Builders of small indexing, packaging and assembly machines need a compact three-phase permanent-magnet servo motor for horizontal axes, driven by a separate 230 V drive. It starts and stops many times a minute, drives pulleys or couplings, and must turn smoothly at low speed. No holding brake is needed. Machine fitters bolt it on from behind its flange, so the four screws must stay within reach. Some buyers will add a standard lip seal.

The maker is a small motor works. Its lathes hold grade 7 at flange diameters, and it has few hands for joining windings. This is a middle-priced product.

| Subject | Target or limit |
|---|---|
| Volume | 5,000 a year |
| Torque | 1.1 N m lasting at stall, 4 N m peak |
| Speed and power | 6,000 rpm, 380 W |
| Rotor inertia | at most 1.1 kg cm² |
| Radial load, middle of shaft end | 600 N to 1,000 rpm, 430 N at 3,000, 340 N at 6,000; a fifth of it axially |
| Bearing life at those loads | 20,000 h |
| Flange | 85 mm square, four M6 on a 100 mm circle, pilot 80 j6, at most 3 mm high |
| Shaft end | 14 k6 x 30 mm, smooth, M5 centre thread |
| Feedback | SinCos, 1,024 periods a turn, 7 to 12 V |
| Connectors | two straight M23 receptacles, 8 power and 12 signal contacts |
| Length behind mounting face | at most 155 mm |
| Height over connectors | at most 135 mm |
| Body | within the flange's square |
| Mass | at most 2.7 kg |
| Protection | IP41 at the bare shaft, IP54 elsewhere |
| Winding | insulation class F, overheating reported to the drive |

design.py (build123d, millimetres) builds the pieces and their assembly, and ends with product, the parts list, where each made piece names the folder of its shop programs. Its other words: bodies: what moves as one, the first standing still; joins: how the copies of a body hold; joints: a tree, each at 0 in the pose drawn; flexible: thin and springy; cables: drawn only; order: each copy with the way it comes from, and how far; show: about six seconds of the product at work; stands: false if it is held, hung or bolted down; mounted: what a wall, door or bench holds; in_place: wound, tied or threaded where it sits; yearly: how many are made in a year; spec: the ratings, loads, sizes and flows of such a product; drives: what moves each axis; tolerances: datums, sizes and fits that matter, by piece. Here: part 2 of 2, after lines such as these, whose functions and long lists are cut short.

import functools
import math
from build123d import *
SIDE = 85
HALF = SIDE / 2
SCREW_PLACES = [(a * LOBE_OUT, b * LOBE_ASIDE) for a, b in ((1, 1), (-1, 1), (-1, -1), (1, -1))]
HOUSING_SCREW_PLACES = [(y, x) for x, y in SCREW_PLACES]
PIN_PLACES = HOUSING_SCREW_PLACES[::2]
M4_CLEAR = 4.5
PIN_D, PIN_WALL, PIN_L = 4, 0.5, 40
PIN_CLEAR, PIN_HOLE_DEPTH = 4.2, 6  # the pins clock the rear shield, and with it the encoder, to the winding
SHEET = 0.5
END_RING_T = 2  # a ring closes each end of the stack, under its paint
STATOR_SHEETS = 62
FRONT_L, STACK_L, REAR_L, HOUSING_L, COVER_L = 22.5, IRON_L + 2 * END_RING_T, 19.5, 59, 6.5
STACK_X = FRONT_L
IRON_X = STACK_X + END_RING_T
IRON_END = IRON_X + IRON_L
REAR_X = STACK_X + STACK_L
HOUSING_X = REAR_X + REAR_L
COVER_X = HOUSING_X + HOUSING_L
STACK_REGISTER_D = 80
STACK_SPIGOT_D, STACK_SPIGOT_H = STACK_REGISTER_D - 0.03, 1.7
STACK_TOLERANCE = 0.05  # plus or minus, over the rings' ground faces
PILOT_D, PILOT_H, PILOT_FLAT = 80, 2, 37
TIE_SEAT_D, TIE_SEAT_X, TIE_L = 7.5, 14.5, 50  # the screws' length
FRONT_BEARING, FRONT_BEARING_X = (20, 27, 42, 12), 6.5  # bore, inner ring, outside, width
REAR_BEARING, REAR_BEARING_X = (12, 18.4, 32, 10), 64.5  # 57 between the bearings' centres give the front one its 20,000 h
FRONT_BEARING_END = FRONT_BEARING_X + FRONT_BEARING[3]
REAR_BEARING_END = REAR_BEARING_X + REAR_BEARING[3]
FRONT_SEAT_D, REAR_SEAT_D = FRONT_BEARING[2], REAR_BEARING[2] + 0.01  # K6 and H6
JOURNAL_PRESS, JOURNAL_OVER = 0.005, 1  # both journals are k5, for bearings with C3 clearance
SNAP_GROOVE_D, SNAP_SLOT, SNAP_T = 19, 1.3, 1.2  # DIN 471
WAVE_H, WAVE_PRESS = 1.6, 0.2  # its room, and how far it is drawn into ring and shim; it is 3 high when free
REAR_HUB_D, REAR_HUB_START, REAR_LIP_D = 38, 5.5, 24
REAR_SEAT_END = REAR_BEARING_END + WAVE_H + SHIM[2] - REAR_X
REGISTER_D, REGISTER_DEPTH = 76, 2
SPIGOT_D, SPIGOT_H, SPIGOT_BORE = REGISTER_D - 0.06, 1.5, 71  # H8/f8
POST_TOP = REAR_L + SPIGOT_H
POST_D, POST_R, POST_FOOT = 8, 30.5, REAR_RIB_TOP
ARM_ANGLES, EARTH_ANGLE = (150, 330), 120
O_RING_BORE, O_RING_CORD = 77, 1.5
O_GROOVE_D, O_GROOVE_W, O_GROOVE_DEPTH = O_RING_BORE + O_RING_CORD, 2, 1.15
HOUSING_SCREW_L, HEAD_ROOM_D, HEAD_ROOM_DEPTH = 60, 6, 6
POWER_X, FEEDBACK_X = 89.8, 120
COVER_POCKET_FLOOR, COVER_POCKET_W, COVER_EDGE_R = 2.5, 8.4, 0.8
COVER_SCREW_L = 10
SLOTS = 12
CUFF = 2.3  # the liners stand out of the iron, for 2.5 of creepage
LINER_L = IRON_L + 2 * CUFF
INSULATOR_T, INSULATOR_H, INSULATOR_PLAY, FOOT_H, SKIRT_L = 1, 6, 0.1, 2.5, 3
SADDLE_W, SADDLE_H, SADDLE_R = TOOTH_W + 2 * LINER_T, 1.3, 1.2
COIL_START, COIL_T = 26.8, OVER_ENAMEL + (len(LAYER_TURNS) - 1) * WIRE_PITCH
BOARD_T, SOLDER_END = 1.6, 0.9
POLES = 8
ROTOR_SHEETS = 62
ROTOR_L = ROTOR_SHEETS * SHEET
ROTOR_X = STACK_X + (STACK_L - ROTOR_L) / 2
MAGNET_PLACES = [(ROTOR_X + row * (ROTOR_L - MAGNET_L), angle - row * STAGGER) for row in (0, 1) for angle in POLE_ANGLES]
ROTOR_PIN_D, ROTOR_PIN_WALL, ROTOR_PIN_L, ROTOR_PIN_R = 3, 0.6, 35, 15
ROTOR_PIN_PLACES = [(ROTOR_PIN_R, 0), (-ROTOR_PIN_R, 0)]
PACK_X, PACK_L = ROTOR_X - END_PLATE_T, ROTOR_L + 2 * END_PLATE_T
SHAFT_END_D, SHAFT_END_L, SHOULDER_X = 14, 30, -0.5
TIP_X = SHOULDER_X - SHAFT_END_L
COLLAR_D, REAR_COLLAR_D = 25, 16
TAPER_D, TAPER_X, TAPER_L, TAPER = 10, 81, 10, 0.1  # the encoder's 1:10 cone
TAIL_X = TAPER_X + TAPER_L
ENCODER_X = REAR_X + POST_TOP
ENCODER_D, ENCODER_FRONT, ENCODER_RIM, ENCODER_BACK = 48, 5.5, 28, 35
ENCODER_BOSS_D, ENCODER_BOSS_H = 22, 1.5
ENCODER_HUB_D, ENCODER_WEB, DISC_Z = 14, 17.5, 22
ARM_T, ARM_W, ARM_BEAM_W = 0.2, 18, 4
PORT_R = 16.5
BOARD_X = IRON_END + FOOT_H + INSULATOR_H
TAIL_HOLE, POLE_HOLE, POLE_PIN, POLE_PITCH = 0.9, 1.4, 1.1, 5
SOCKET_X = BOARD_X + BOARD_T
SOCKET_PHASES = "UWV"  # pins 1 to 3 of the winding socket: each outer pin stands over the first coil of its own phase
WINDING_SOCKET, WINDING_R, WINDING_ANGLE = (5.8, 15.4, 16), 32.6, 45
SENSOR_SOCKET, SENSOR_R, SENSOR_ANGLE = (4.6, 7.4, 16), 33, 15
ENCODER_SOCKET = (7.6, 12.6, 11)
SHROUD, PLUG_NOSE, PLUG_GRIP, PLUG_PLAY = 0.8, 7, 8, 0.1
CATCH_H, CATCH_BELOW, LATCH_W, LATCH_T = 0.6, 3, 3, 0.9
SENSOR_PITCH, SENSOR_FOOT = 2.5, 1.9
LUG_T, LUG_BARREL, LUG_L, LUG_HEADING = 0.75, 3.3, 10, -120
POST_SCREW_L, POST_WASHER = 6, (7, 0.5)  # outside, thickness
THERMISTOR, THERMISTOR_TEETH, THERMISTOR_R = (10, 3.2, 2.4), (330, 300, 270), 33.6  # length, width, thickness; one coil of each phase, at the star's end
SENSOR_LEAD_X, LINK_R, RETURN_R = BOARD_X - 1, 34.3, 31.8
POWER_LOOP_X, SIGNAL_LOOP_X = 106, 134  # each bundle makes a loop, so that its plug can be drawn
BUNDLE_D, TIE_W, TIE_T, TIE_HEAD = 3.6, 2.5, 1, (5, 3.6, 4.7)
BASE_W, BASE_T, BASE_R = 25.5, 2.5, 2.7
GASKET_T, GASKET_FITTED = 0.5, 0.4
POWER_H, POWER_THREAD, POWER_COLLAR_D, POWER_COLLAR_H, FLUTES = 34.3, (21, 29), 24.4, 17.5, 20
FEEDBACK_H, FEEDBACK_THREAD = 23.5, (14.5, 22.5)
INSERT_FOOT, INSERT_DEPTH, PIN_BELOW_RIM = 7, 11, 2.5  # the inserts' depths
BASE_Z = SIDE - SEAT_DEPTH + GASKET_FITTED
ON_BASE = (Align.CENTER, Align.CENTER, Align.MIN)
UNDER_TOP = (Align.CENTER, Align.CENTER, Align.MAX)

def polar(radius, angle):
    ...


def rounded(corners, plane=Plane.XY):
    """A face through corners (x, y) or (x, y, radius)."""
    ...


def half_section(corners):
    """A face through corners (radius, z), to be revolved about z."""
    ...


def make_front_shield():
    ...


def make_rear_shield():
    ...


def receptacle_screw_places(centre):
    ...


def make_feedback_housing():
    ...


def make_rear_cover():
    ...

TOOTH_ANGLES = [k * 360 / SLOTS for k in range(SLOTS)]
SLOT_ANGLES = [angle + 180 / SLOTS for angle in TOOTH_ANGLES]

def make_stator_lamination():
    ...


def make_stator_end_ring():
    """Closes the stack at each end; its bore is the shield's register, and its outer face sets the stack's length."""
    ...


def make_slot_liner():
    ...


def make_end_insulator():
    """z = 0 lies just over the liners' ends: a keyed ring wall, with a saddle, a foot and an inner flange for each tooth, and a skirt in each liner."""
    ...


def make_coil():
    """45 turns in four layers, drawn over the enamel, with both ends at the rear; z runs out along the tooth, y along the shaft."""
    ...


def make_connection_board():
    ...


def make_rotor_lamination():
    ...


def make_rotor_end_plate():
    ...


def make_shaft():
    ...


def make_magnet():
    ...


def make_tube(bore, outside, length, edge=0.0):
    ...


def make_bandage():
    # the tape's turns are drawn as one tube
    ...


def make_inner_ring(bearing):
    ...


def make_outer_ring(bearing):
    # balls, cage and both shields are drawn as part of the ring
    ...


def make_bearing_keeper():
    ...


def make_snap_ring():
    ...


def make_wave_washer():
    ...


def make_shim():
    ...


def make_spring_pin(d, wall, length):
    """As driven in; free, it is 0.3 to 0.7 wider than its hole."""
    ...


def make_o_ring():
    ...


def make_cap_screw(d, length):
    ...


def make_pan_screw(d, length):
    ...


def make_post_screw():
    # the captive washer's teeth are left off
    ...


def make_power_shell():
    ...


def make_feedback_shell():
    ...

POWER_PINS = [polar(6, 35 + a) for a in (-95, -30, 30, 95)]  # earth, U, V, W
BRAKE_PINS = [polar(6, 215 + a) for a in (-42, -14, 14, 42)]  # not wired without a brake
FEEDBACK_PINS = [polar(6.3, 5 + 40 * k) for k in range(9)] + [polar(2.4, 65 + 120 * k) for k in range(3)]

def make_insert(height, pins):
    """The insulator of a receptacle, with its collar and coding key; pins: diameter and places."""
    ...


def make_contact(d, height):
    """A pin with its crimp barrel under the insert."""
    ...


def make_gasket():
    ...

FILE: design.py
def make_encoder_body():
    r, bore, boss, face = ENCODER_D / 2, ENCODER_HUB_D / 2 + 0.05, ENCODER_BOSS_D / 2, ENCODER_FRONT + ENCODER_BOSS_H
    with BuildPart() as body:
        revolve(half_section([(bore, ENCODER_FRONT), (boss, ENCODER_FRONT), (boss, face), (r - 0.5, face), (r, face + 0.5), (r, ENCODER_RIM), (r - 2, ENCODER_RIM),
                              (r - 2, face + 3), (bore + 5, face + 3), (bore + 5, DISC_Z - 3), (bore, DISC_Z - 3)]), Axis.Z)
        with Locations((0, -PORT_R, face + 3)):
            Cylinder(3, DISC_Z - face - 4, align=ON_BASE)
    return body.part


def make_encoder_shaft():
    r, mouth, floor = ENCODER_HUB_D / 2, TAPER_X - ENCODER_X, TAIL_X + 1 - ENCODER_X
    narrow = (TAPER_D - TAPER * (floor - mouth)) / 2
    with BuildPart() as shaft:
        revolve(half_section([(TAPER_D / 2, mouth), (r, mouth), (r, DISC_Z - 2), (r + 3, DISC_Z - 2), (r + 3, DISC_Z), (r, DISC_Z), (r, ENCODER_RIM), (4, ENCODER_RIM),
                              (4, ENCODER_WEB), (M4_CLEAR / 2, ENCODER_WEB), (M4_CLEAR / 2, floor), (narrow, floor)]), Axis.Z)
    return shaft.part


def make_code_disc():
    return make_tube(ENCODER_HUB_D, ENCODER_D - 8, 1)


def make_encoder_board():
    with BuildPart() as board:
        add(make_tube(ENCODER_HUB_D + 2, ENCODER_D - 2.4, BOARD_T))
        with Locations((0, -PORT_R)):
            Box(8, 6, ENCODER_RIM - DISC_Z - 1.8, align=UNDER_TOP)
        with Locations((0, 0, BOARD_T)):
            with PolarLocations(15, 3, start_angle=180, angular_range=180, endpoint=True):
                Box(7, 7, 1.4, align=ON_BASE)
            with PolarLocations(17, 4, start_angle=45):
                Box(4, 5, 1.5, align=ON_BASE)
    return board.part


def make_encoder_cap():
    r, high, (thick, width, _) = ENCODER_D / 2, ENCODER_BACK - ENCODER_RIM, ENCODER_SOCKET
    with BuildPart() as cap:
        revolve(half_section([(r - 1.2, 0), (r, 0), (r, high, 1.5), (4.5, high), (4.5, high - 1.2), (r - 1.2, high - 1.2)]), Axis.Z)
        with Locations((0, PORT_R, BOARD_T)):
            Box(width + 0.4, thick + 0.4, high, align=ON_BASE, mode=Mode.SUBTRACT)
    return cap.part


def make_torque_arm():
    """A spring strip on the encoder's boss, cranked down to two slotted tabs. Its four beams, 15 long, give 8 N a mm along the shaft, with 280 MPa at 0.5."""
    leaf, end, top, boss = ENCODER_D / 2 + 1.5, POST_R + 4, ENCODER_FRONT, ENCODER_BOSS_D / 2
    side = [(end, 0), (end, ARM_T), (leaf + ARM_T, ARM_T, 0.4), (leaf + ARM_T, top, 0.4 + ARM_T)]
    under = [(leaf, top - ARM_T, 0.4), (leaf, 0, 0.4 + ARM_T)]
    strip = side + [(-c[0], *c[1:]) for c in side[::-1]] + [(-c[0], *c[1:]) for c in under[::-1]] + under
    with BuildPart() as arm:
        extrude(rounded(strip, Plane.YZ), ARM_W / 2, both=True)
        with BuildSketch():
            Circle(ENCODER_HUB_D / 2 + 0.5)
            with GridLocations(0, boss + leaf - 0.5, 1, 2):
                RectangleRounded(ARM_W - 2 * ARM_BEAM_W, leaf - boss - 0.5, 1.5)
            for angle in (90, 270):
                SlotArc(Edge.make_circle(POST_R, start_angle=angle - 9, end_angle=angle + 9), 3.2)
        extrude(amount=top, mode=Mode.SUBTRACT)
    return arm.part


def keyed_outline(thick, width, z):
    """A plug's section, with one corner cut so that it enters one way only."""
    t, w = thick / 2, width / 2
    return rounded([(-t, -w), (t, -w), (t, w - 1.2), (t - 1.2, w), (-t, w)], Plane.XY.offset(z))


def make_socket(size):
    """A keyed shroud on z = 0, with a ramped catch on its -x side."""
    # the contacts of sockets and plugs are left out
    thick, width, height = size
    catch = height - CATCH_BELOW
    with BuildPart() as socket:
        Box(*size, align=ON_BASE)
        extrude(keyed_outline(thick - 2 * SHROUD, width - 2 * SHROUD, height), PLUG_NOSE, dir=(0, 0, -1), mode=Mode.SUBTRACT)
        extrude(rounded([(-thick / 2, catch), (-thick / 2 - CATCH_H, catch), (-thick / 2, catch + 2)], Plane.XZ), LATCH_W / 2, both=True)
    return socket.part


def make_plug(size):
    """z = 0 lies on the socket's mouth. The latch rocks on a web: pressing its tail lifts the hook 1.2."""
    thick, width, _ = size
    side, inset, hook = -thick / 2, 2 * SHROUD + PLUG_PLAY, -CATCH_BELOW - PLUG_PLAY
    under = side - CATCH_H - PLUG_PLAY
    latch = [(side - PLUG_PLAY, hook), (under, hook), (under, 1.6), (side, 1.6), (side, 2.4), (under, 2.4), (2 * under - side, PLUG_GRIP),
             (2 * under - side - LATCH_T, PLUG_GRIP), (under - LATCH_T, 2.4), (under - LATCH_T, hook - 1.5), (under, hook - 1.5), (side - PLUG_PLAY, hook - 0.4)]
    with BuildPart() as plug:
        Box(thick, width, PLUG_GRIP, align=ON_BASE)
        extrude(keyed_outline(thick - inset, width - inset, 0), PLUG_NOSE - 0.2, dir=(0, 0, -1))
        extrude(rounded(latch, Plane.XZ), LATCH_W / 2, both=True)
    return plug.part


def make_winding_socket():
    """With three solder pins."""
    with BuildPart() as socket:
        add(make_socket(WINDING_SOCKET))
        with GridLocations(0, POLE_PITCH, 1, 3):
            Cylinder(POLE_PIN / 2, BOARD_T + SOLDER_END, align=UNDER_TOP)
    return socket.part


def make_sensor_socket():
    """Two flanges hold it in the board's notch; the thermistors' leads are crimped in its foot and touch no copper of the board."""
    thick, width, _ = SENSOR_SOCKET
    with BuildPart() as socket:
        add(make_socket(SENSOR_SOCKET))
        Box(thick, width + 2 * SHROUD, SHROUD, align=ON_BASE)
        Box(thick, width, BOARD_T, align=UNDER_TOP)
        with Locations((0, 0, -BOARD_T)):
            Box(thick, width + 2 * SHROUD, SENSOR_FOOT, align=UNDER_TOP)
    return socket.part


def make_cable_tie():
    """Drawn tight round a bundle that runs along z, with its tail cut off."""
    with BuildPart() as tie:
        Cylinder(BUNDLE_D / 2 + TIE_T, TIE_W)
        with Locations((-(BUNDLE_D + TIE_T) / 2, 0)):
            Box(TIE_HEAD[1], TIE_HEAD[0], TIE_HEAD[2], align=(Align.MAX, Align.CENTER, Align.CENTER))
        Cylinder(BUNDLE_D / 2, TIE_W, mode=Mode.SUBTRACT)
    return tie.part


def make_earth_lug():
    with BuildPart() as lug:
        with BuildSketch():
            Circle(5.7 / 2)
            Rectangle(5.5, 2.8, align=(Align.MIN, Align.CENTER))
            Circle(3.2 / 2, mode=Mode.SUBTRACT)
        extrude(amount=LUG_T)
        with BuildSketch(Plane.YZ.offset(4.5)):
            with Locations((0, LUG_BARREL / 2)):
                Circle(LUG_BARREL / 2)
                Circle(LUG_BARREL / 2 - LUG_T, mode=Mode.SUBTRACT)
        extrude(amount=LUG_L - 4.5)
    return lug.part


def make_thermistor():
    with BuildPart() as bead:
        Box(*THERMISTOR, align=ON_BASE)
        fillet(bead.edges().filter_by(Axis.X), 0.3 * THERMISTOR[2])
    return bead.part


# ---- Places


def at(x, angle=0, spot=(0, 0)):
    """On the motor's axis, x behind the mounting face, with z to the rear; turned about the axis, then shifted across it."""
    return Location(Plane(origin=(x, 0, HALF), x_dir=(0, 1, 0), z_dir=(1, 0, 0))) * Rot(0, 0, angle) * Pos(*spot)


def on_seat(x, spot=(0, 0), z=0):
    return Pos(x + spot[0], spot[1], BASE_Z + z)


def on_tooth(angle):
    return at(STACK_X + STACK_L / 2, angle) * Location(Plane.YZ.offset(COIL_START))


def in_slot(tooth):
    """Against the flank of that tooth's coil, at the rear end of the slot."""
    return at(IRON_END - THERMISTOR[0] / 2, tooth, (THERMISTOR_R, SADDLE_W / 2 + COIL_T)) * Location(Plane.ZX)


def on_encoder(z=0):
    return at(ENCODER_X + z, ARM_ANGLES[0] - 90)


def mouth(socket, size):
    return socket * Pos(0, 0, size[2])


def on_bundle(x, start, end):
    """Halfway between two spots across the axis, with z along the bundle and x to the rear."""
    a, b = (at(x, spot=spot).position for spot in (start, end))
    return Location(Plane(origin=(a + b) / 2, x_dir=(1, 0, 0), z_dir=b - a))


FLIP = Rot(180, 0, 0)
AT_WINDING_SOCKET = at(SOCKET_X, WINDING_ANGLE, (WINDING_R, 0))
AT_SENSOR_SOCKET = at(SOCKET_X, SENSOR_ANGLE, (SENSOR_R, 0))
AT_ENCODER_SOCKET = at(ENCODER_X + ENCODER_RIM + BOARD_T, ARM_ANGLES[0], (PORT_R, 0))
AT_LUG = at(ENCODER_X, EARTH_ANGLE, (POST_R, 0)) * Rot(0, 0, LUG_HEADING)
AT_POWER_TIE = on_bundle(POWER_LOOP_X, polar(WINDING_R, WINDING_ANGLE), (3, 32))
AT_SIGNAL_TIE = on_bundle(SIGNAL_LOOP_X, polar(PORT_R, ARM_ANGLES[0]), (-2, 29))

if __name__ == "__main__":
    stator_lamination, rotor_lamination, end_plate = make_stator_lamination(), make_rotor_lamination(), make_rotor_end_plate()
    liner, insulator, coil, magnet = make_slot_liner(), make_end_insulator(), make_coil(), make_magnet()
    stack_pin, rotor_pin, o_ring, gasket = make_spring_pin(PIN_D, PIN_WALL, PIN_L), make_spring_pin(ROTOR_PIN_D, ROTOR_PIN_WALL, ROTOR_PIN_L), make_o_ring(), make_gasket()
    tie_screw, housing_screw, cover_screw = make_cap_screw(4, TIE_L), make_cap_screw(3, HOUSING_SCREW_L), make_pan_screw(4, COVER_SCREW_L)
    receptacle_screw, post_screw = make_pan_screw(2.5, 6), make_post_screw()
    end_ring, thermistor, cable_tie = make_stator_end_ring(), make_thermistor(), make_cable_tie()
    power_pin, brake_pin, feedback_pin = make_contact(2, POWER_H), make_contact(1, POWER_H), make_contact(1, FEEDBACK_H)
    o_ring_sunk = O_GROOVE_DEPTH / 2
    assembly = Compound(children=[
        at(0) * make_front_shield(),  # Front shield-1
        at(REAR_X) * make_rear_shield(),  # Rear shield-1
        at(HOUSING_X) * make_feedback_housing(),  # Feedback housing-1
        at(COVER_X) * make_rear_cover(),  # Rear cover-1
        *[at(IRON_X + k * SHEET, 180 * (k < STATOR_SHEETS / 2)) * stator_lamination for k in range(STATOR_SHEETS)],  # Stator lamination
        at(STACK_X, 180) * end_ring,  # Stator end ring-1
        at(IRON_END) * end_ring,  # Stator end ring-2
        *[at(STACK_X, spot=spot) * stack_pin for spot in PIN_PLACES],  # Stack pin
        *[at(IRON_X - CUFF, angle) * liner for angle in SLOT_ANGLES],  # Slot liner
        at(IRON_X - FOOT_H) * FLIP * insulator,  # End insulator-1
        at(IRON_END + FOOT_H) * insulator,  # End insulator-2
        *[on_tooth(angle) * coil for angle in TOOTH_ANGLES],  # Coil
        *[in_slot(tooth) * thermistor for tooth in THERMISTOR_TEETH],  # Thermistor
        at(BOARD_X) * make_connection_board(),  # Connection board-1
        at(0) * make_shaft(),  # Shaft-1
        *[at(ROTOR_X + (k + 0.5) * SHEET) * Rot(180 * (k >= ROTOR_SHEETS / 2), 0, 0) * rotor_lamination for k in range(ROTOR_SHEETS)],  # Rotor lamination
        *[at(x) * end_plate for x in (PACK_X, ROTOR_X + ROTOR_L)],  # Rotor end plate
        *[at(PACK_X + (PACK_L - ROTOR_PIN_L) / 2, spot=spot) * rotor_pin for spot in ROTOR_PIN_PLACES],  # Rotor pin
        *[at(x, angle) * magnet for x, angle in MAGNET_PLACES],  # Magnet
        at(ROTOR_X) * make_bandage(),  # Bandage-1
        at(FRONT_BEARING_X) * make_inner_ring(FRONT_BEARING),  # Front bearing inner ring-1
        at(FRONT_BEARING_X) * make_outer_ring(FRONT_BEARING),  # Front bearing outer ring-1
        at(REAR_BEARING_X) * make_inner_ring(REAR_BEARING),  # Rear bearing inner ring-1
        at(REAR_BEARING_X) * make_outer_ring(REAR_BEARING),  # Rear bearing outer ring-1
        at(FRONT_BEARING_END) * make_bearing_keeper(),  # Bearing circlip-1
        at(FRONT_BEARING_X - SNAP_T) * make_snap_ring(),  # Shaft circlip-1
        at(REAR_BEARING_END - WAVE_PRESS) * make_wave_washer(),  # Wave washer-1
        at(REAR_BEARING_END + WAVE_H) * make_shim(),  # Shim ring-1
        *[at(TIE_SEAT_X, spot=spot) * FLIP * tie_screw for spot in SCREW_PLACES],  # Tie screw, thread lock
        *[at(COVER_X - HEAD_ROOM_DEPTH, spot=spot) * housing_screw for spot in HOUSING_SCREW_PLACES],  # Housing screw, thread lock
        *[at(COVER_X + COVER_POCKET_FLOOR, spot=spot) * cover_screw for spot in SCREW_PLACES],  # Cover screw
        *[at(x) * o_ring for x in (HOUSING_X - o_ring_sunk, COVER_X + o_ring_sunk)],  # O-ring
        on_encoder() * make_encoder_body(),  # Encoder body-1
        on_encoder() * make_torque_arm(),  # Encoder torque arm-1
        on_encoder() * make_encoder_shaft(),  # Encoder shaft-1
        on_encoder(DISC_Z) * make_code_disc(),  # Encoder disc-1
        on_encoder(ENCODER_RIM) * make_encoder_board(),  # Encoder board-1
        AT_ENCODER_SOCKET * make_socket(ENCODER_SOCKET),  # Encoder socket-1
        on_encoder(ENCODER_RIM) * make_encoder_cap(),  # Encoder cap-1
        mouth(AT_ENCODER_SOCKET, ENCODER_SOCKET) * make_plug(ENCODER_SOCKET),  # Encoder plug-1
        on_encoder(ENCODER_WEB) * make_cap_screw(4, 12),  # Encoder screw, thread lock-1
        *[at(ENCODER_X + ARM_T, angle, (POST_R, 0)) * post_screw for angle in ARM_ANGLES],  # Torque arm screw, thread lock
        AT_LUG * make_earth_lug(),  # Earth lug-1
        at(ENCODER_X + LUG_T, EARTH_ANGLE, (POST_R, 0)) * post_screw,  # Earth screw, thread lock-1
        AT_WINDING_SOCKET * make_winding_socket(),  # Winding socket-1
        mouth(AT_WINDING_SOCKET, WINDING_SOCKET) * make_plug(WINDING_SOCKET),  # Winding plug-1
        AT_SENSOR_SOCKET * make_sensor_socket(),  # Sensor socket-1
        mouth(AT_SENSOR_SOCKET, SENSOR_SOCKET) * make_plug(SENSOR_SOCKET),  # Sensor plug-1
        *[place * cable_tie for place in (AT_POWER_TIE, AT_SIGNAL_TIE)],  # Cable tie
        *[on_seat(x, z=-(GASKET_T + GASKET_FITTED) / 2) * gasket for x in (POWER_X, FEEDBACK_X)],  # Receptacle gasket
        on_seat(POWER_X) * make_power_shell(),  # Power receptacle-1
        on_seat(POWER_X) * make_insert(POWER_H, [(2, POWER_PINS), (1, BRAKE_PINS)]),  # Power insert-1
        *[on_seat(POWER_X, spot) * power_pin for spot in POWER_PINS],  # Power contact
        *[on_seat(POWER_X, spot) * brake_pin for spot in BRAKE_PINS],  # Spare contact
        on_seat(FEEDBACK_X) * make_feedback_shell(),  # Feedback receptacle-1
        on_seat(FEEDBACK_X) * make_insert(FEEDBACK_H, [(1, FEEDBACK_PINS)]),  # Feedback insert-1
        *[on_seat(FEEDBACK_X, spot) * feedback_pin for spot in FEEDBACK_PINS],  # Feedback contact
        *[on_seat(x, spot, BASE_T) * receptacle_screw for x in (POWER_X, FEEDBACK_X) for spot in receptacle_screw_places(0)],  # Receptacle screw, thread lock
    ])


def copies(name, count):
    return [f"{name}-{k + 1}" for k in range(count)]


def chain(names, how):
    return [[a, b, how] for a, b in zip(names, names[1:])]


def put(names, way, travel):
    return {"put": [names] if isinstance(names, str) else names, "from": way, "travel": travel}


def point(place, x=0, y=0, z=0):
    return (place * Pos(x, y, z)).position


def round_axis(x, radius, angle):
    return at(x, angle, (radius, 0)).position


def wire(d, finish, corners, bend=7.5):
    """A lead along straights through the corners; each bend begins that far from its corner, where there is room."""
    legs = [b - a for a, b in zip(corners, corners[1:])]
    room = [leg.length / (1.05 if k in (0, len(legs) - 1) else 2.1) for k, leg in enumerate(legs)]
    stations = [(corners[0], legs[0])]
    for k, corner in enumerate(corners[1:-1]):
        before, after, back = legs[k].normalized(), legs[k + 1].normalized(), min(room[k], room[k + 1], bend)
        stations += [(corner - before * back, before), (corner + after * back, after)]
    stations.append((corners[-1], legs[-1]))
    return {"d": d, "finish": finish, "through": [["stator", [round(v, 2) for v in spot], [round(v, 3) for v in way.normalized()]] for spot, way in stations]}


def arc_corners(x, radius, start, end):
    """Corners along an arc round the axis, about 20 degrees apart."""
    steps = round(abs(end - start) / 20)
    return [round_axis(x, radius, start + (end - start) * k / max(steps, 1)) for k in range(steps + 1)]


def rising(spot, x):
    """From a terminal along the shaft's direction to that level."""
    return [spot, Vector(x, spot.Y, spot.Z)]


def thermistor_wires():
    """The three beads in series, on double-insulated leads that lie in the varnish between the coil ends and the board."""
    def leg(tooth, side):
        return rising(point(in_slot(tooth), THERMISTOR[0] / 2, side * THERMISTOR[1] / 4, THERMISTOR[2] / 2), SENSOR_LEAD_X)

    def way(side):
        return [point(AT_SENSOR_SOCKET, side * SENSOR_PITCH / 2, -SENSOR_SOCKET[1] / 2 - SHROUD, SENSOR_LEAD_X - SOCKET_X)]

    first, second, third = THERMISTOR_TEETH
    runs = [[*leg(first, 1), round_axis(SENSOR_LEAD_X, LINK_R, first + 30), *way(1)],
            [*leg(second, 1), *leg(first, -1)[::-1]],
            [*leg(third, 1), *leg(second, -1)[::-1]],
            [*leg(third, -1), *arc_corners(SENSOR_LEAD_X, RETURN_R, third + 30, first + 25), *way(-1)]]
    return [wire(1.2, "blue plastic", run, bend=4.5) for run in runs]


def harness_wires():
    """From the three plugs and the earth lug up to the crimp barrels of the receptacles; power keeps to the front and the far side, signals to the rear."""
    def way(socket, size, x, y):
        return point(mouth(socket, size), x, y, PLUG_GRIP)

    def up_to(x, pin, level):
        return [Vector(x + pin[0], pin[1], HALF + level), on_seat(x, pin, INSERT_FOOT - 3).position]

    def through_tie(start, tie, spot, end):
        held, along = point(tie, *spot), point(tie, z=1) - tie.position
        return [start, *(held + along * (p - held).dot(along) for p in (start, end[0])), *end]

    lug, earth = AT_LUG * Pos(0, 0, LUG_BARREL / 2), up_to(POWER_X, POWER_PINS[0], 35.5)
    wires = [wire(1.6, "#7fb52a plastic", [point(lug, LUG_L), *rising(point(lug, LUG_L + 5.5), POWER_LOOP_X), *rising(earth[0], POWER_LOOP_X)[::-1], earth[1]])]
    for k, (phase, colour, pin) in enumerate(zip("UVW", ("brown", "black", "grey"), POWER_PINS[1:])):
        start = way(AT_WINDING_SOCKET, WINDING_SOCKET, 0, (SOCKET_PHASES.index(phase) - 1) * POLE_PITCH)
        wires.append(wire(1.6, f"{colour} plastic", through_tie(start, AT_POWER_TIE, polar(0.95, 120 * k), up_to(POWER_X, pin, 34.5 - 1.5 * k)), bend=5.5))
    for side, pin in ((-1, FEEDBACK_PINS[1]), (1, FEEDBACK_PINS[2])):
        start, x = way(AT_SENSOR_SOCKET, SENSOR_SOCKET, 0, side * SENSOR_PITCH / 2), FEEDBACK_X + pin[0]
        wires.append(wire(1.2, "blue plastic", [*rising(start, x), *arc_corners(x, SENSOR_R, 38, 58), *up_to(FEEDBACK_X, pin, SENSOR_R)]))
    # the encoder's four pairs: colour, place in the bundle, contact, and level under the receptacle
    cores = [("red", 5, 8, 31), ("blue", 3, 7, 29), ("white", 6, 11, 33), ("brown", 2, 5, 29), ("pink", 7, 9, 33), ("black", 4, 6, 27), ("grey", 0, 10, 33), ("green", 1, 4, 29)]
    for k, (colour, place, pin, level) in enumerate(cores):
        start = way(AT_ENCODER_SOCKET, ENCODER_SOCKET, (-1) ** k, k // 2 * 2 - 3)
        wires.append(wire(0.9, f"{colour} plastic", through_tie(start, AT_SIGNAL_TIE, polar(1.3, 45 * place), up_to(FEEDBACK_X, FEEDBACK_PINS[pin], level))))
    return wires


FRONT, REAR, TOP = [-1, 0, 0], [1, 0, 0], [0, 0, 1]
ENCODER = "optical SinCos encoder 48 mm, 1024 periods, single turn, hollow 1:10 taper shaft, spring torque arm for 0.5 mm of axial offset, 7 to 12 V 80 mA"
POST_SCREW = {"bought": f"pan head screw M3 x {POST_SCREW_L} with captive toothed washer, DIN 6900-4", "material": "steel", "finish": "zinc steel", "grams": 0.8,
              "threads": [{"male": True, "d": 3, "pitch": 0.5, "from": [0, 0, 0], "to": [0, 0, POST_WASHER[1] - POST_SCREW_L]}]}
POWER = "M23 power connector, straight flange receptacle, 8 pins, 630 V 20 A"
FEEDBACK = "M23 signal connector, straight flange receptacle, 12 pins, 125 V 7 A"
STATOR_COPIES, ROTOR_COPIES = copies("Stator lamination", STATOR_SHEETS), copies("Rotor lamination", ROTOR_SHEETS)
MAGNETS, COILS, LINERS = copies("Magnet", 2 * POLES), copies("Coil", SLOTS), copies("Slot liner", SLOTS)
END_RINGS, THERMISTORS = copies("Stator end ring", 2), copies("Thermistor", len(THERMISTOR_TEETH))
ENCODER_COPIES = [f"Encoder {part}-1" for part in ("body", "torque arm", "shaft", "disc", "board", "socket", "cap")]
POWER_COPIES = ["Power receptacle-1", "Power insert-1", *copies("Power contact", 4), *copies("Spare contact", 4)]
FEEDBACK_COPIES = ["Feedback receptacle-1", "Feedback insert-1", *copies("Feedback contact", 12)]

product = {
    "name": "AC servo motor, 85 mm flange",
    "yearly": 5000,
    "pieces": {
        # the mounting face, the receptacles' seat and all joint faces are masked and stay bright, and the sheets are painted on their rims only
        "Front shield": {"folder": "front_shield", "material": "aluminium A380", "finish": "black paint"},
        "Rear shield": {"folder": "rear_shield", "material": "aluminium A380", "finish": "black paint"},
        "Feedback housing": {"folder": "feedback_housing", "material": "aluminium 6063-T6", "finish": "black paint"},
        "Rear cover": {"folder": "rear_cover", "material": "aluminium A380", "finish": "black paint"},
        "Stator lamination": {"folder": "stator_lamination", "material": "electrical steel M400-50A", "finish": "#2a2826 paint"},
        "Stator end ring": {"folder": "stator_end_ring", "material": "steel DC01", "finish": "#2a2826 paint"},
        # the liner is DMD, class F: PET film between two impregnated fleeces
        "Slot liner": {"folder": "slot_liner", "material": "PET", "finish": "#efe9d8 plastic"},
        "End insulator": {"folder": "end_insulator", "material": "PA6-GF30 V0", "finish": "#d9d2bd plastic"},
        # the wire is flexible while it is wound; the varnish then makes each coil stiff
        "Coil": {"folder": "coil", "material": "copper", "finish": "copper", "flexible": True},
        "Connection board": {"folder": "connection_board", "material": "FR4", "finish": "#1d5c34 plastic"},
        "Shaft": {"folder": "shaft", "material": "steel C45", "finish": "bright steel"},
        "Rotor lamination": {"folder": "rotor_lamination", "material": "electrical steel M400-50A", "finish": "steel"},
        "Rotor end plate": {"folder": "rotor_end_plate", "material": "aluminium 5052-H32", "finish": "aluminium"},
        "Magnet": {"bought": "NdFeB N38SH loaf magnet 14 x 15.2 x 3.5, nickel plated", "material": "neodymium", "finish": "nickel", "grams": 5},
        "Bandage": {"bought": "glass fibre banding tape with epoxy, 0.3 thick", "material": "glass fibre tape", "finish": "#c9c08f plastic", "grams": 3},
        "Stack pin": {"bought": "slotted spring pin ISO 13337 4 x 40, light duty", "material": "spring steel", "finish": "oiled spring steel", "grams": 1.7},
        "Rotor pin": {"bought": "slotted spring pin ISO 8752 3 x 35, heavy duty", "material": "spring steel", "finish": "oiled spring steel", "grams": 1.2},
        "Front bearing inner ring": {"bought": "ball bearing 6004-2Z/C3, 20 x 42 x 12", "material": "bearing steel 100Cr6", "finish": "bright steel", "grams": 20},
        "Front bearing outer ring": {"bought": "ball bearing 6004-2Z/C3, 20 x 42 x 12", "material": "bearing steel 100Cr6", "finish": "bright steel", "grams": 50},
        "Rear bearing inner ring": {"bought": "ball bearing 6201-2Z/C3, 12 x 32 x 10", "material": "bearing steel 100Cr6", "finish": "bright steel", "grams": 10},
        "Rear bearing outer ring": {"bought": "ball bearing 6201-2Z/C3, 12 x 32 x 10", "material": "bearing steel 100Cr6", "finish": "bright steel", "grams": 28},
        "Bearing circlip": {"bought": "bore circlip DIN 472 42 x 1.75, groove 44.5 x 1.85", "material": "spring steel", "finish": "blackened spring steel", "grams": 5.4, "flexible": True},
        "Shaft circlip": {"bought": "shaft circlip DIN 471 20 x 1.2, groove 19 x 1.3", "material": "spring steel", "finish": "bright steel", "grams": 1.3, "flexible": True},
        "Wave washer": {"bought": "wave spring washer for bearing 6201, 31.6 x 26.4 x 0.4, free height 3, 50 N", "material": "spring steel", "finish": "bright steel", "grams": 0.7, "flexible": True},
        "Shim ring": {"bought": "shim ring DIN 988 22 x 32 x 0.5", "material": "steel", "finish": "bright steel", "grams": 1.7},
        "Tie screw, thread lock": {"bought": f"ISO4762 M4x{TIE_L}", "finish": "zinc steel"},
        "Housing screw, thread lock": {"bought": f"ISO4762 M3x{HOUSING_SCREW_L}", "finish": "zinc steel"},
        "Cover screw": {"bought": f"ISO7045 M4x{COVER_SCREW_L}", "finish": "blackened steel"},
        "Encoder screw, thread lock": {"bought": "ISO4762 M4x12"},
        "Torque arm screw, thread lock": POST_SCREW,
        "Earth screw, thread lock": POST_SCREW,
        "Receptacle screw, thread lock": {"bought": "ISO7045 M2.5x6", "finish": "zinc steel"},
        "O-ring": {"bought": f"ORING {O_RING_BORE}x{O_RING_CORD}", "material": "rubber NBR"},
        "Receptacle gasket": {"bought": "flat gasket for M23 flange receptacle, 0.5 thick", "material": "rubber FKM", "finish": "black rubber", "grams": 0.3},
        "Encoder body": {"bought": ENCODER, "material": "aluminium", "finish": "aluminium", "grams": 45},
        "Encoder torque arm": {"bought": ENCODER, "material": "stainless spring steel 301", "finish": "stainless steel", "grams": 1.6, "flexible": True},
        "Encoder shaft": {"bought": ENCODER, "material": "stainless steel 303", "finish": "stainless steel", "grams": 22},
        "Encoder disc": {"bought": ENCODER, "material": "glass", "finish": "clear", "grams": 3},
        "Encoder board": {"bought": ENCODER, "material": "FR4", "finish": "#1d5c34 plastic", "grams": 6},
        "Encoder socket": {"bought": ENCODER, "material": "PA6", "finish": "#e6dcc3 plastic", "grams": 0.5},
        "Encoder cap": {"bought": ENCODER, "material": "PC", "finish": "dark grey plastic", "grams": 4},
        "Encoder plug": {"bought": "keyed crimp plug with release latch, 8 ways, 2 mm pitch, 2 A", "material": "PA6", "finish": "white plastic", "grams": 1},
        "Winding socket": {"bought": "keyed board socket, 3 ways, 5 mm pitch, 600 V 13 A", "material": "PA6-GF30 V0", "finish": "white plastic", "grams": 2},
        "Winding plug": {"bought": "keyed crimp plug with release latch, 3 ways, 5 mm pitch, 600 V 13 A", "material": "PA6-GF30 V0", "finish": "white plastic", "grams": 2},
        "Sensor socket": {"bought": "keyed panel socket, 2 ways, 2.5 mm pitch, 2 A, shrouded for 2.5 kV", "material": "PA6-GF30 V0", "finish": "white plastic", "grams": 0.9},
        "Sensor plug": {"bought": "keyed crimp plug with release latch, 2 ways, 2.5 mm pitch, 2 A", "material": "PA6-GF30 V0", "finish": "white plastic", "grams": 0.6},
        "Earth lug": {"bought": "crimp ring terminal M3, 0.5-1.5 mm2", "material": "copper, tinned", "finish": "tin", "grams": 0.5},
        "Cable tie": {"bought": "cable tie 2.5 x 100, heat-stabilised nylon, 80 N", "material": "pa66", "finish": "natural white nylon", "grams": 0.2},
        "Thermistor": {"bought": "bead of a triple PTC thermistor DIN 44082, 130 C, with reinforced insulation", "material": "ceramic", "finish": "blue plastic", "grams": 0.2},
        "Power receptacle": {"bought": POWER, "material": "zinc", "finish": "chrome", "grams": 32},
        "Power insert": {"bought": POWER, "material": "PA6-GF30 V0", "finish": "#9c1f1a plastic", "grams": 7},
        "Power contact": {"bought": POWER, "material": "brass", "finish": "gold", "grams": 0.8},
        "Spare contact": {"bought": POWER, "material": "brass", "finish": "gold", "grams": 0.2},
        "Feedback receptacle": {"bought": FEEDBACK, "material": "zinc", "finish": "chrome", "grams": 22},
        "Feedback insert": {"bought": FEEDBACK, "material": "PA6-GF30 V0", "finish": "#a88a2c plastic", "grams": 3},
        "Feedback contact": {"bought": FEEDBACK, "material": "brass", "finish": "gold", "grams": 0.15},
    },
    "bodies": {
        "stator": ["Front shield-1"],
        "rotor": ["Shaft-1", *ROTOR_COPIES, *copies("Rotor end plate", 2), *copies("Rotor pin", 2), *MAGNETS, "Bandage-1", "Front bearing inner ring-1",
                  "Rear bearing inner ring-1", "Shaft circlip-1", "Encoder shaft-1", "Encoder disc-1", "Encoder screw, thread lock-1"],
    },
    "joins": [
        # backing lacquer bonds the sheets, and varnish the rest; each liner is bonded to every sheet and to its two coils
        *chain(["End insulator-1", *STATOR_COPIES, "End insulator-2"], "glue"),
        *[[liner, STATOR_COPIES[STATOR_SHEETS // 2], "glue"] for liner in LINERS],
        *[[coil, insulator, "glue"] for coil in COILS for insulator in copies("End insulator", 2)],
        [END_RINGS[0], STATOR_COPIES[0], "glue"],
        [END_RINGS[1], STATOR_COPIES[-1], "glue"],
        *[[bead, COILS[TOOTH_ANGLES.index(tooth)], "glue"] for bead, tooth in zip(THERMISTORS, THERMISTOR_TEETH)],
        ["Connection board-1", "End insulator-2", "glue"],
        ["Sensor socket-1", "Connection board-1", "glue"],
        *[[joined, "Connection board-1", "solder"] for joined in (*COILS, "Winding socket-1")],
        # the spring pins of stator and rotor grip every sheet that they pass
        *[[pin, held, "press"] for pin in copies("Stack pin", 2) for held in (*END_RINGS, STATOR_COPIES[0], STATOR_COPIES[-1])],
        ["Front bearing outer ring-1", "Front shield-1", "press"],
        *chain(ROTOR_COPIES, "glue"),
        *[[hub, "Shaft-1", "press"] for hub in (*ROTOR_COPIES, *copies("Rotor end plate", 2), "Front bearing inner ring-1", "Rear bearing inner ring-1")],
        *[[pin, plate, "press"] for pin in copies("Rotor pin", 2) for plate in copies("Rotor end plate", 2)],
        *[[magnet, f"Rotor end plate-{k // POLES + 1}", "glue"] for k, magnet in enumerate(MAGNETS)],
        *[["Bandage-1", under, "glue"] for under in (*MAGNETS, *copies("Rotor end plate", 2))],
        ["Sensor plug-1", "Sensor socket-1", "snap"],
        ["Winding plug-1", "Winding socket-1", "snap"],
        ["Encoder plug-1", "Encoder socket-1", "snap"],
    ],

    "joints": [{"name": "shaft", "type": "hinge", "on": "stator", "moves": "rotor", "at": [0, 0, HALF], "axis": [1, 0, 0]}],
    # 180 turns a phase give 28 V per 1,000 rpm cold and 0.42 N m per ampere hot: 1.1 N m at 2.6 A, 4 N m at 10.5 A, 169 V at 6,000 rpm
    # the rotor's inertia is 0.93 kg cm2 with the encoder: 4 N m bring it to 6,000 rpm in 15 ms
    "drives": [{"joint": "shaft", "by": ["Coil-1", "Magnet-1"], "rated": 1.1, "peak": 4, "speed": 36000, "brake": False}],
    # Supply, all from the separate servo drive, which also holds the fuses, the current limit and the safe torque off:
    #   motor rail, 3 x 230 V, 2.6 A lasting and 10.5 A peak: power contacts U, V, W, stranded 0.75 mm2 ETFE leads, winding plug and socket,
    #     and the connection board, whose buried tracks join three phases of four coils in a star; U is brown, on the socket's pin 1,
    #     V black, on pin 3, and W grey, on pin 2; the sequence U, V, W turns the shaft clockwise, seen on its end, to IEC 60034-8
    #   protective earth: the power receptacle's earth contact, 0.75 mm2 lead, ring lug on a screw of its own in the rear shield; bare joint faces, pins and screws bond the rest
    #   encoder rail, 7 to 12 V, 80 mA: a pair from the feedback receptacle to the encoder's plug; three more twisted pairs carry sine, cosine and data to the drive's encoder input
    #   thermistors, 2.5 V, 1 mA from the drive's temperature input: two feedback contacts, a plug and socket of their own, and a bead on each phase;
    #     they trip at 130 C, 25 K under class F and 20 K under the magnets' limit; sleeved beads and leads give protective separation to IEC 61800-5-1
    "cables": thermistor_wires() + harness_wires(),
    "order": [
        {"group": "connection board", "steps": [
            {"put": ["Connection board-1"]},
            put("Winding socket-1", REAR, 10),
            put("Sensor socket-1", [0, *polar(1, SENSOR_ANGLE)], 10),
        ]},
        {"group": "stator pack", "steps": [
            {"put": [END_RINGS[0]]},
            # the sheets are stacked by height and bonded in two packs, which are then laid together, as are the rotor's
            *[put(sheet, REAR, 5) for sheet in (*STATOR_COPIES, END_RINGS[1])],
            # on a mandrel in its bore, the bonded stack has both registers ground, and both faces to its length
            put(copies("Stack pin", 2), REAR, PIN_L),
            put(LINERS, REAR, LINER_L + 5),
            put("End insulator-1", FRONT, 10),
            put("End insulator-2", REAR, 10),
            {"put": COILS, "in_place": "wound"},
            put(THERMISTORS, REAR, 25),
            # the coils' tinned ends are soldered into the board; the stator is then tested and varnished, with its sockets capped
            put("@connection board", REAR, 15),
        ]},
        {"group": "rotor core", "steps": [
            {"put": ["Rotor end plate-1"]},
            *[put(sheet, REAR, 5) for sheet in (*ROTOR_COPIES, "Rotor end plate-2")],
            put(copies("Rotor pin", 2), REAR, 45),
        ]},
        {"group": "rotor pack", "steps": [
            {"put": ["Shaft-1"]},
            put("@rotor core", REAR, 75),
            *[put(magnet, [0, *polar(1, angle)], 10) for magnet, (_, angle) in zip(MAGNETS, MAGNET_PLACES)],
            {"put": ["Bandage-1"], "in_place": "wound"},
            # the rotor is balanced on its journals to ISO 21940 G2.5 at 6,000 rpm, 0.9 g mm in each end plate; the putty differs from rotor to rotor
            put(["Rear bearing inner ring-1", "Rear bearing outer ring-1"], REAR, 35),
        ]},
        {"group": "wired housing", "steps": [
            {"put": ["Feedback housing-1"]},
            put(copies("Receptacle gasket", 2), TOP, 10),
            put(POWER_COPIES, TOP, 15),
            put(FEEDBACK_COPIES, TOP, 15),
            put(copies("Receptacle screw, thread lock", 8), TOP, 45),
        ]},
        {"put": ["Front shield-1"]},
        # the outer ring goes in with retaining compound, which keeps it from creeping when the shield is hot
        put(["Front bearing inner ring-1", "Front bearing outer ring-1"], REAR, 25),
        put("Bearing circlip-1", REAR, 15),
        # a tube through the seal seat backs the inner ring while the shaft is pressed in
        put("@rotor pack", REAR, 60),
        put("Shaft circlip-1", FRONT, 45),
        # the shaft stands between centres and the stator rides down a guided slide, so that the magnets cannot snatch it
        put("@stator pack", REAR, 80),
        # the shim is picked by depth gauge from 0.2 to 0.8, for a room of 1.6 and a preload of 50 N
        # grease holds shim and wave washer in the rear shield's seat, and they go on with it
        put("Wave washer-1", REAR, 25),
        put("Shim ring-1", REAR, 25),
        put("Rear shield-1", REAR, 40),
        put(copies("Tie screw, thread lock", 4), FRONT, 70),
        put("O-ring-1", REAR, 45),
        # the housing goes on with its leads tucked inside; plugs and lug are fitted through its open rear, before the encoder
        put("@wired housing", REAR, 60),
        put(copies("Housing screw, thread lock", 4), REAR, 70),
        put("Earth lug-1", REAR, 10),
        put("Earth screw, thread lock-1", REAR, 65),
        put(["Winding plug-1", "Sensor plug-1"], REAR, PLUG_NOSE + 1),
        {"put": ["Cable tie-1"], "in_place": "tied"},
        put(ENCODER_COPIES, REAR, 65),
        put("Encoder screw, thread lock-1", REAR, 55),
        put(copies("Torque arm screw, thread lock", 2), REAR, 65),
        put("Encoder plug-1", REAR, PLUG_NOSE + 1),
        {"put": ["Cable tie-2"], "in_place": "tied"},
        put("O-ring-2", REAR, 10),
        put("Rear cover-1", REAR, 15),
        put(copies("Cover screw", 4), REAR, 20),
    ],
    "show": [
        {"move": {"shaft": 90}, "seconds": 0.7},
        {"move": {"shaft": 180}, "seconds": 0.7},
        {"move": {"shaft": 1440}, "seconds": 2.6, "steady": True},
        {"move": {"shaft": 0}, "seconds": 2},
    ],
    # the maker's lathe holds j7 on the pilot, so an outside shop finishes it to j6, set up on the bearing seat
    # the shaft end is k6, from 0.001 to 0.012 over its size; the band here begins at 0
    # along the shaft, shields, stack, bearing and cone leave the encoder within 0.4 of its place, which its arm takes with 3 N
    "tolerances": {
        "Front shield": {
            "general": "ISO 2768-mK", "datums": [[*polar(PILOT_D / 2 + 2, 45), 0], [0, PILOT_D / 2, -PILOT_H / 2]],
            "features": [{"at": [0, PILOT_D / 2, -PILOT_H / 2], "size": [-0.007, 0.012], "ra": 1.6},
                         {"at": [0, 0, FRONT_BEARING_X + 2], "d": FRONT_SEAT_D, "size": [-0.012, 0.004], "position": 0.04, "ra": 0.8},
                         {"at": [0, STACK_SPIGOT_D / 2, FRONT_L + 0.5], "size": [-0.026, 0.02], "position": 0.04},
                         {"at": [0, HALF - 1, FRONT_L], "place": 0.03},
                         {"at": [0, FRONT_SEAT_D / 2 - 1, FRONT_BEARING_X], "place": 0.03}]},
        "Stator end ring": {
            "general": "ISO 2768-mK", "datums": [[0, HALF - 1, 0], [0, STACK_REGISTER_D / 2, END_RING_T / 2]],
            "features": [{"at": [0, STACK_REGISTER_D / 2, END_RING_T / 2], "size": "H7", "ra": 0.8},
                         {"at": [0, HALF - 1, END_RING_T], "place": STACK_TOLERANCE / 2}]},
        "Rear shield": {
            "general": "ISO 2768-mK", "datums": [[0, HALF - 1, 0], [0, STACK_SPIGOT_D / 2, -0.5]],
            "features": [{"at": [0, STACK_SPIGOT_D / 2, -0.5], "size": [-0.026, 0.02]},
                         {"at": [0, 0, REAR_HUB_START + 2], "d": REAR_SEAT_D, "size": [-0.01, 0.006], "position": 0.02, "ra": 0.8},
                         {"at": [0, SPIGOT_D / 2, REAR_L + 0.5], "size": [-0.016, 0.03]},
                         {"at": [0, REAR_SEAT_D / 2 - 1, REAR_SEAT_END], "place": 0.05},
                         *[{"at": [*polar(POST_R + 2.5, angle), POST_TOP], "place": 0.05} for angle in ARM_ANGLES],
                         *[{"at": [*place, 2], "d": PIN_CLEAR, "position": 0.1} for place in PIN_PLACES]]},
        "Feedback housing": {
            "general": "ISO 2768-mK", "datums": [[0, 2 - HALF, 0], [0, -REGISTER_D / 2, REGISTER_DEPTH / 2]],
            "features": [{"at": [0, -REGISTER_D / 2, z], "size": "H8"} for z in (REGISTER_DEPTH / 2, HOUSING_L - REGISTER_DEPTH / 2)]},
        "Rear cover": {
            "general": "ISO 2768-mK", "datums": [[0, HALF - 1, 0], [0, SPIGOT_D / 2, -0.5]],
            "features": [{"at": [0, SPIGOT_D / 2, -0.5], "size": [-0.016, 0.03]}]},
        "Shaft": {
            "general": "ISO 2768-mK", "datums": [[COLLAR_D / 2 - 1, 0, FRONT_BEARING_END], [(FRONT_BEARING[0] + JOURNAL_PRESS) / 2, 0, FRONT_BEARING_END - 2]],
            "features": [{"at": [SHAFT_END_D / 2, 0, SHOULDER_X - 5], "size": [0, 0.012], "position": 0.02, "ra": 0.8},
                         {"at": [(FRONT_BEARING[0] + JOURNAL_PRESS) / 2, 0, FRONT_BEARING_END - 2], "size": [-0.003, 0.006], "ra": 0.4},
                         {"at": [(REAR_BEARING[0] + JOURNAL_PRESS) / 2, 0, REAR_BEARING_X + 2], "size": [-0.004, 0.004], "position": 0.01, "ra": 0.4},
                         {"at": [REAR_COLLAR_D / 2 - 1, 0, REAR_BEARING_X], "place": 0.05},
                         # one dressed wheel grinds the cone with this land; a ring gauge then finds the cone within 0.05 along the shaft
                         {"at": [TAPER_D / 2, 0, TAPER_X - 1], "size": "js5", "position": 0.01, "ra": 0.4}]},
    },
    "mounted": ["Front shield-1"],
    "stands": False,
    "spec": {
        "grams": 2360,
        # 380 W is the shaft's power; IP41 holds for the shaft's passage without a lip seal, and the body is tighter
        "size": [COVER_X + COVER_L - TIP_X, SIDE, BASE_Z + POWER_H], "volts": 230, "watts": 380, "rpm": 6000, "ip": 41,
        "mates": [["Front shield-1", "PCD 100"]],
        # the radial load is rated by speed, for 20,000 h of the front bearing: 600 N to 1,000 rpm, 430 N at 3,000 and 340 N at 6,000
        "loads": [{"on": "Shaft-1", "newtons": 600, "way": [0, 0, -1], "at": [TIP_X + SHAFT_END_L / 2, 0, HALF]},
                  {"on": "Shaft-1", "newtons": 120, "way": REAR, "at": [TIP_X, 0, HALF]}, {"joint": "shaft", "newton_metres": 4}],
    },
}
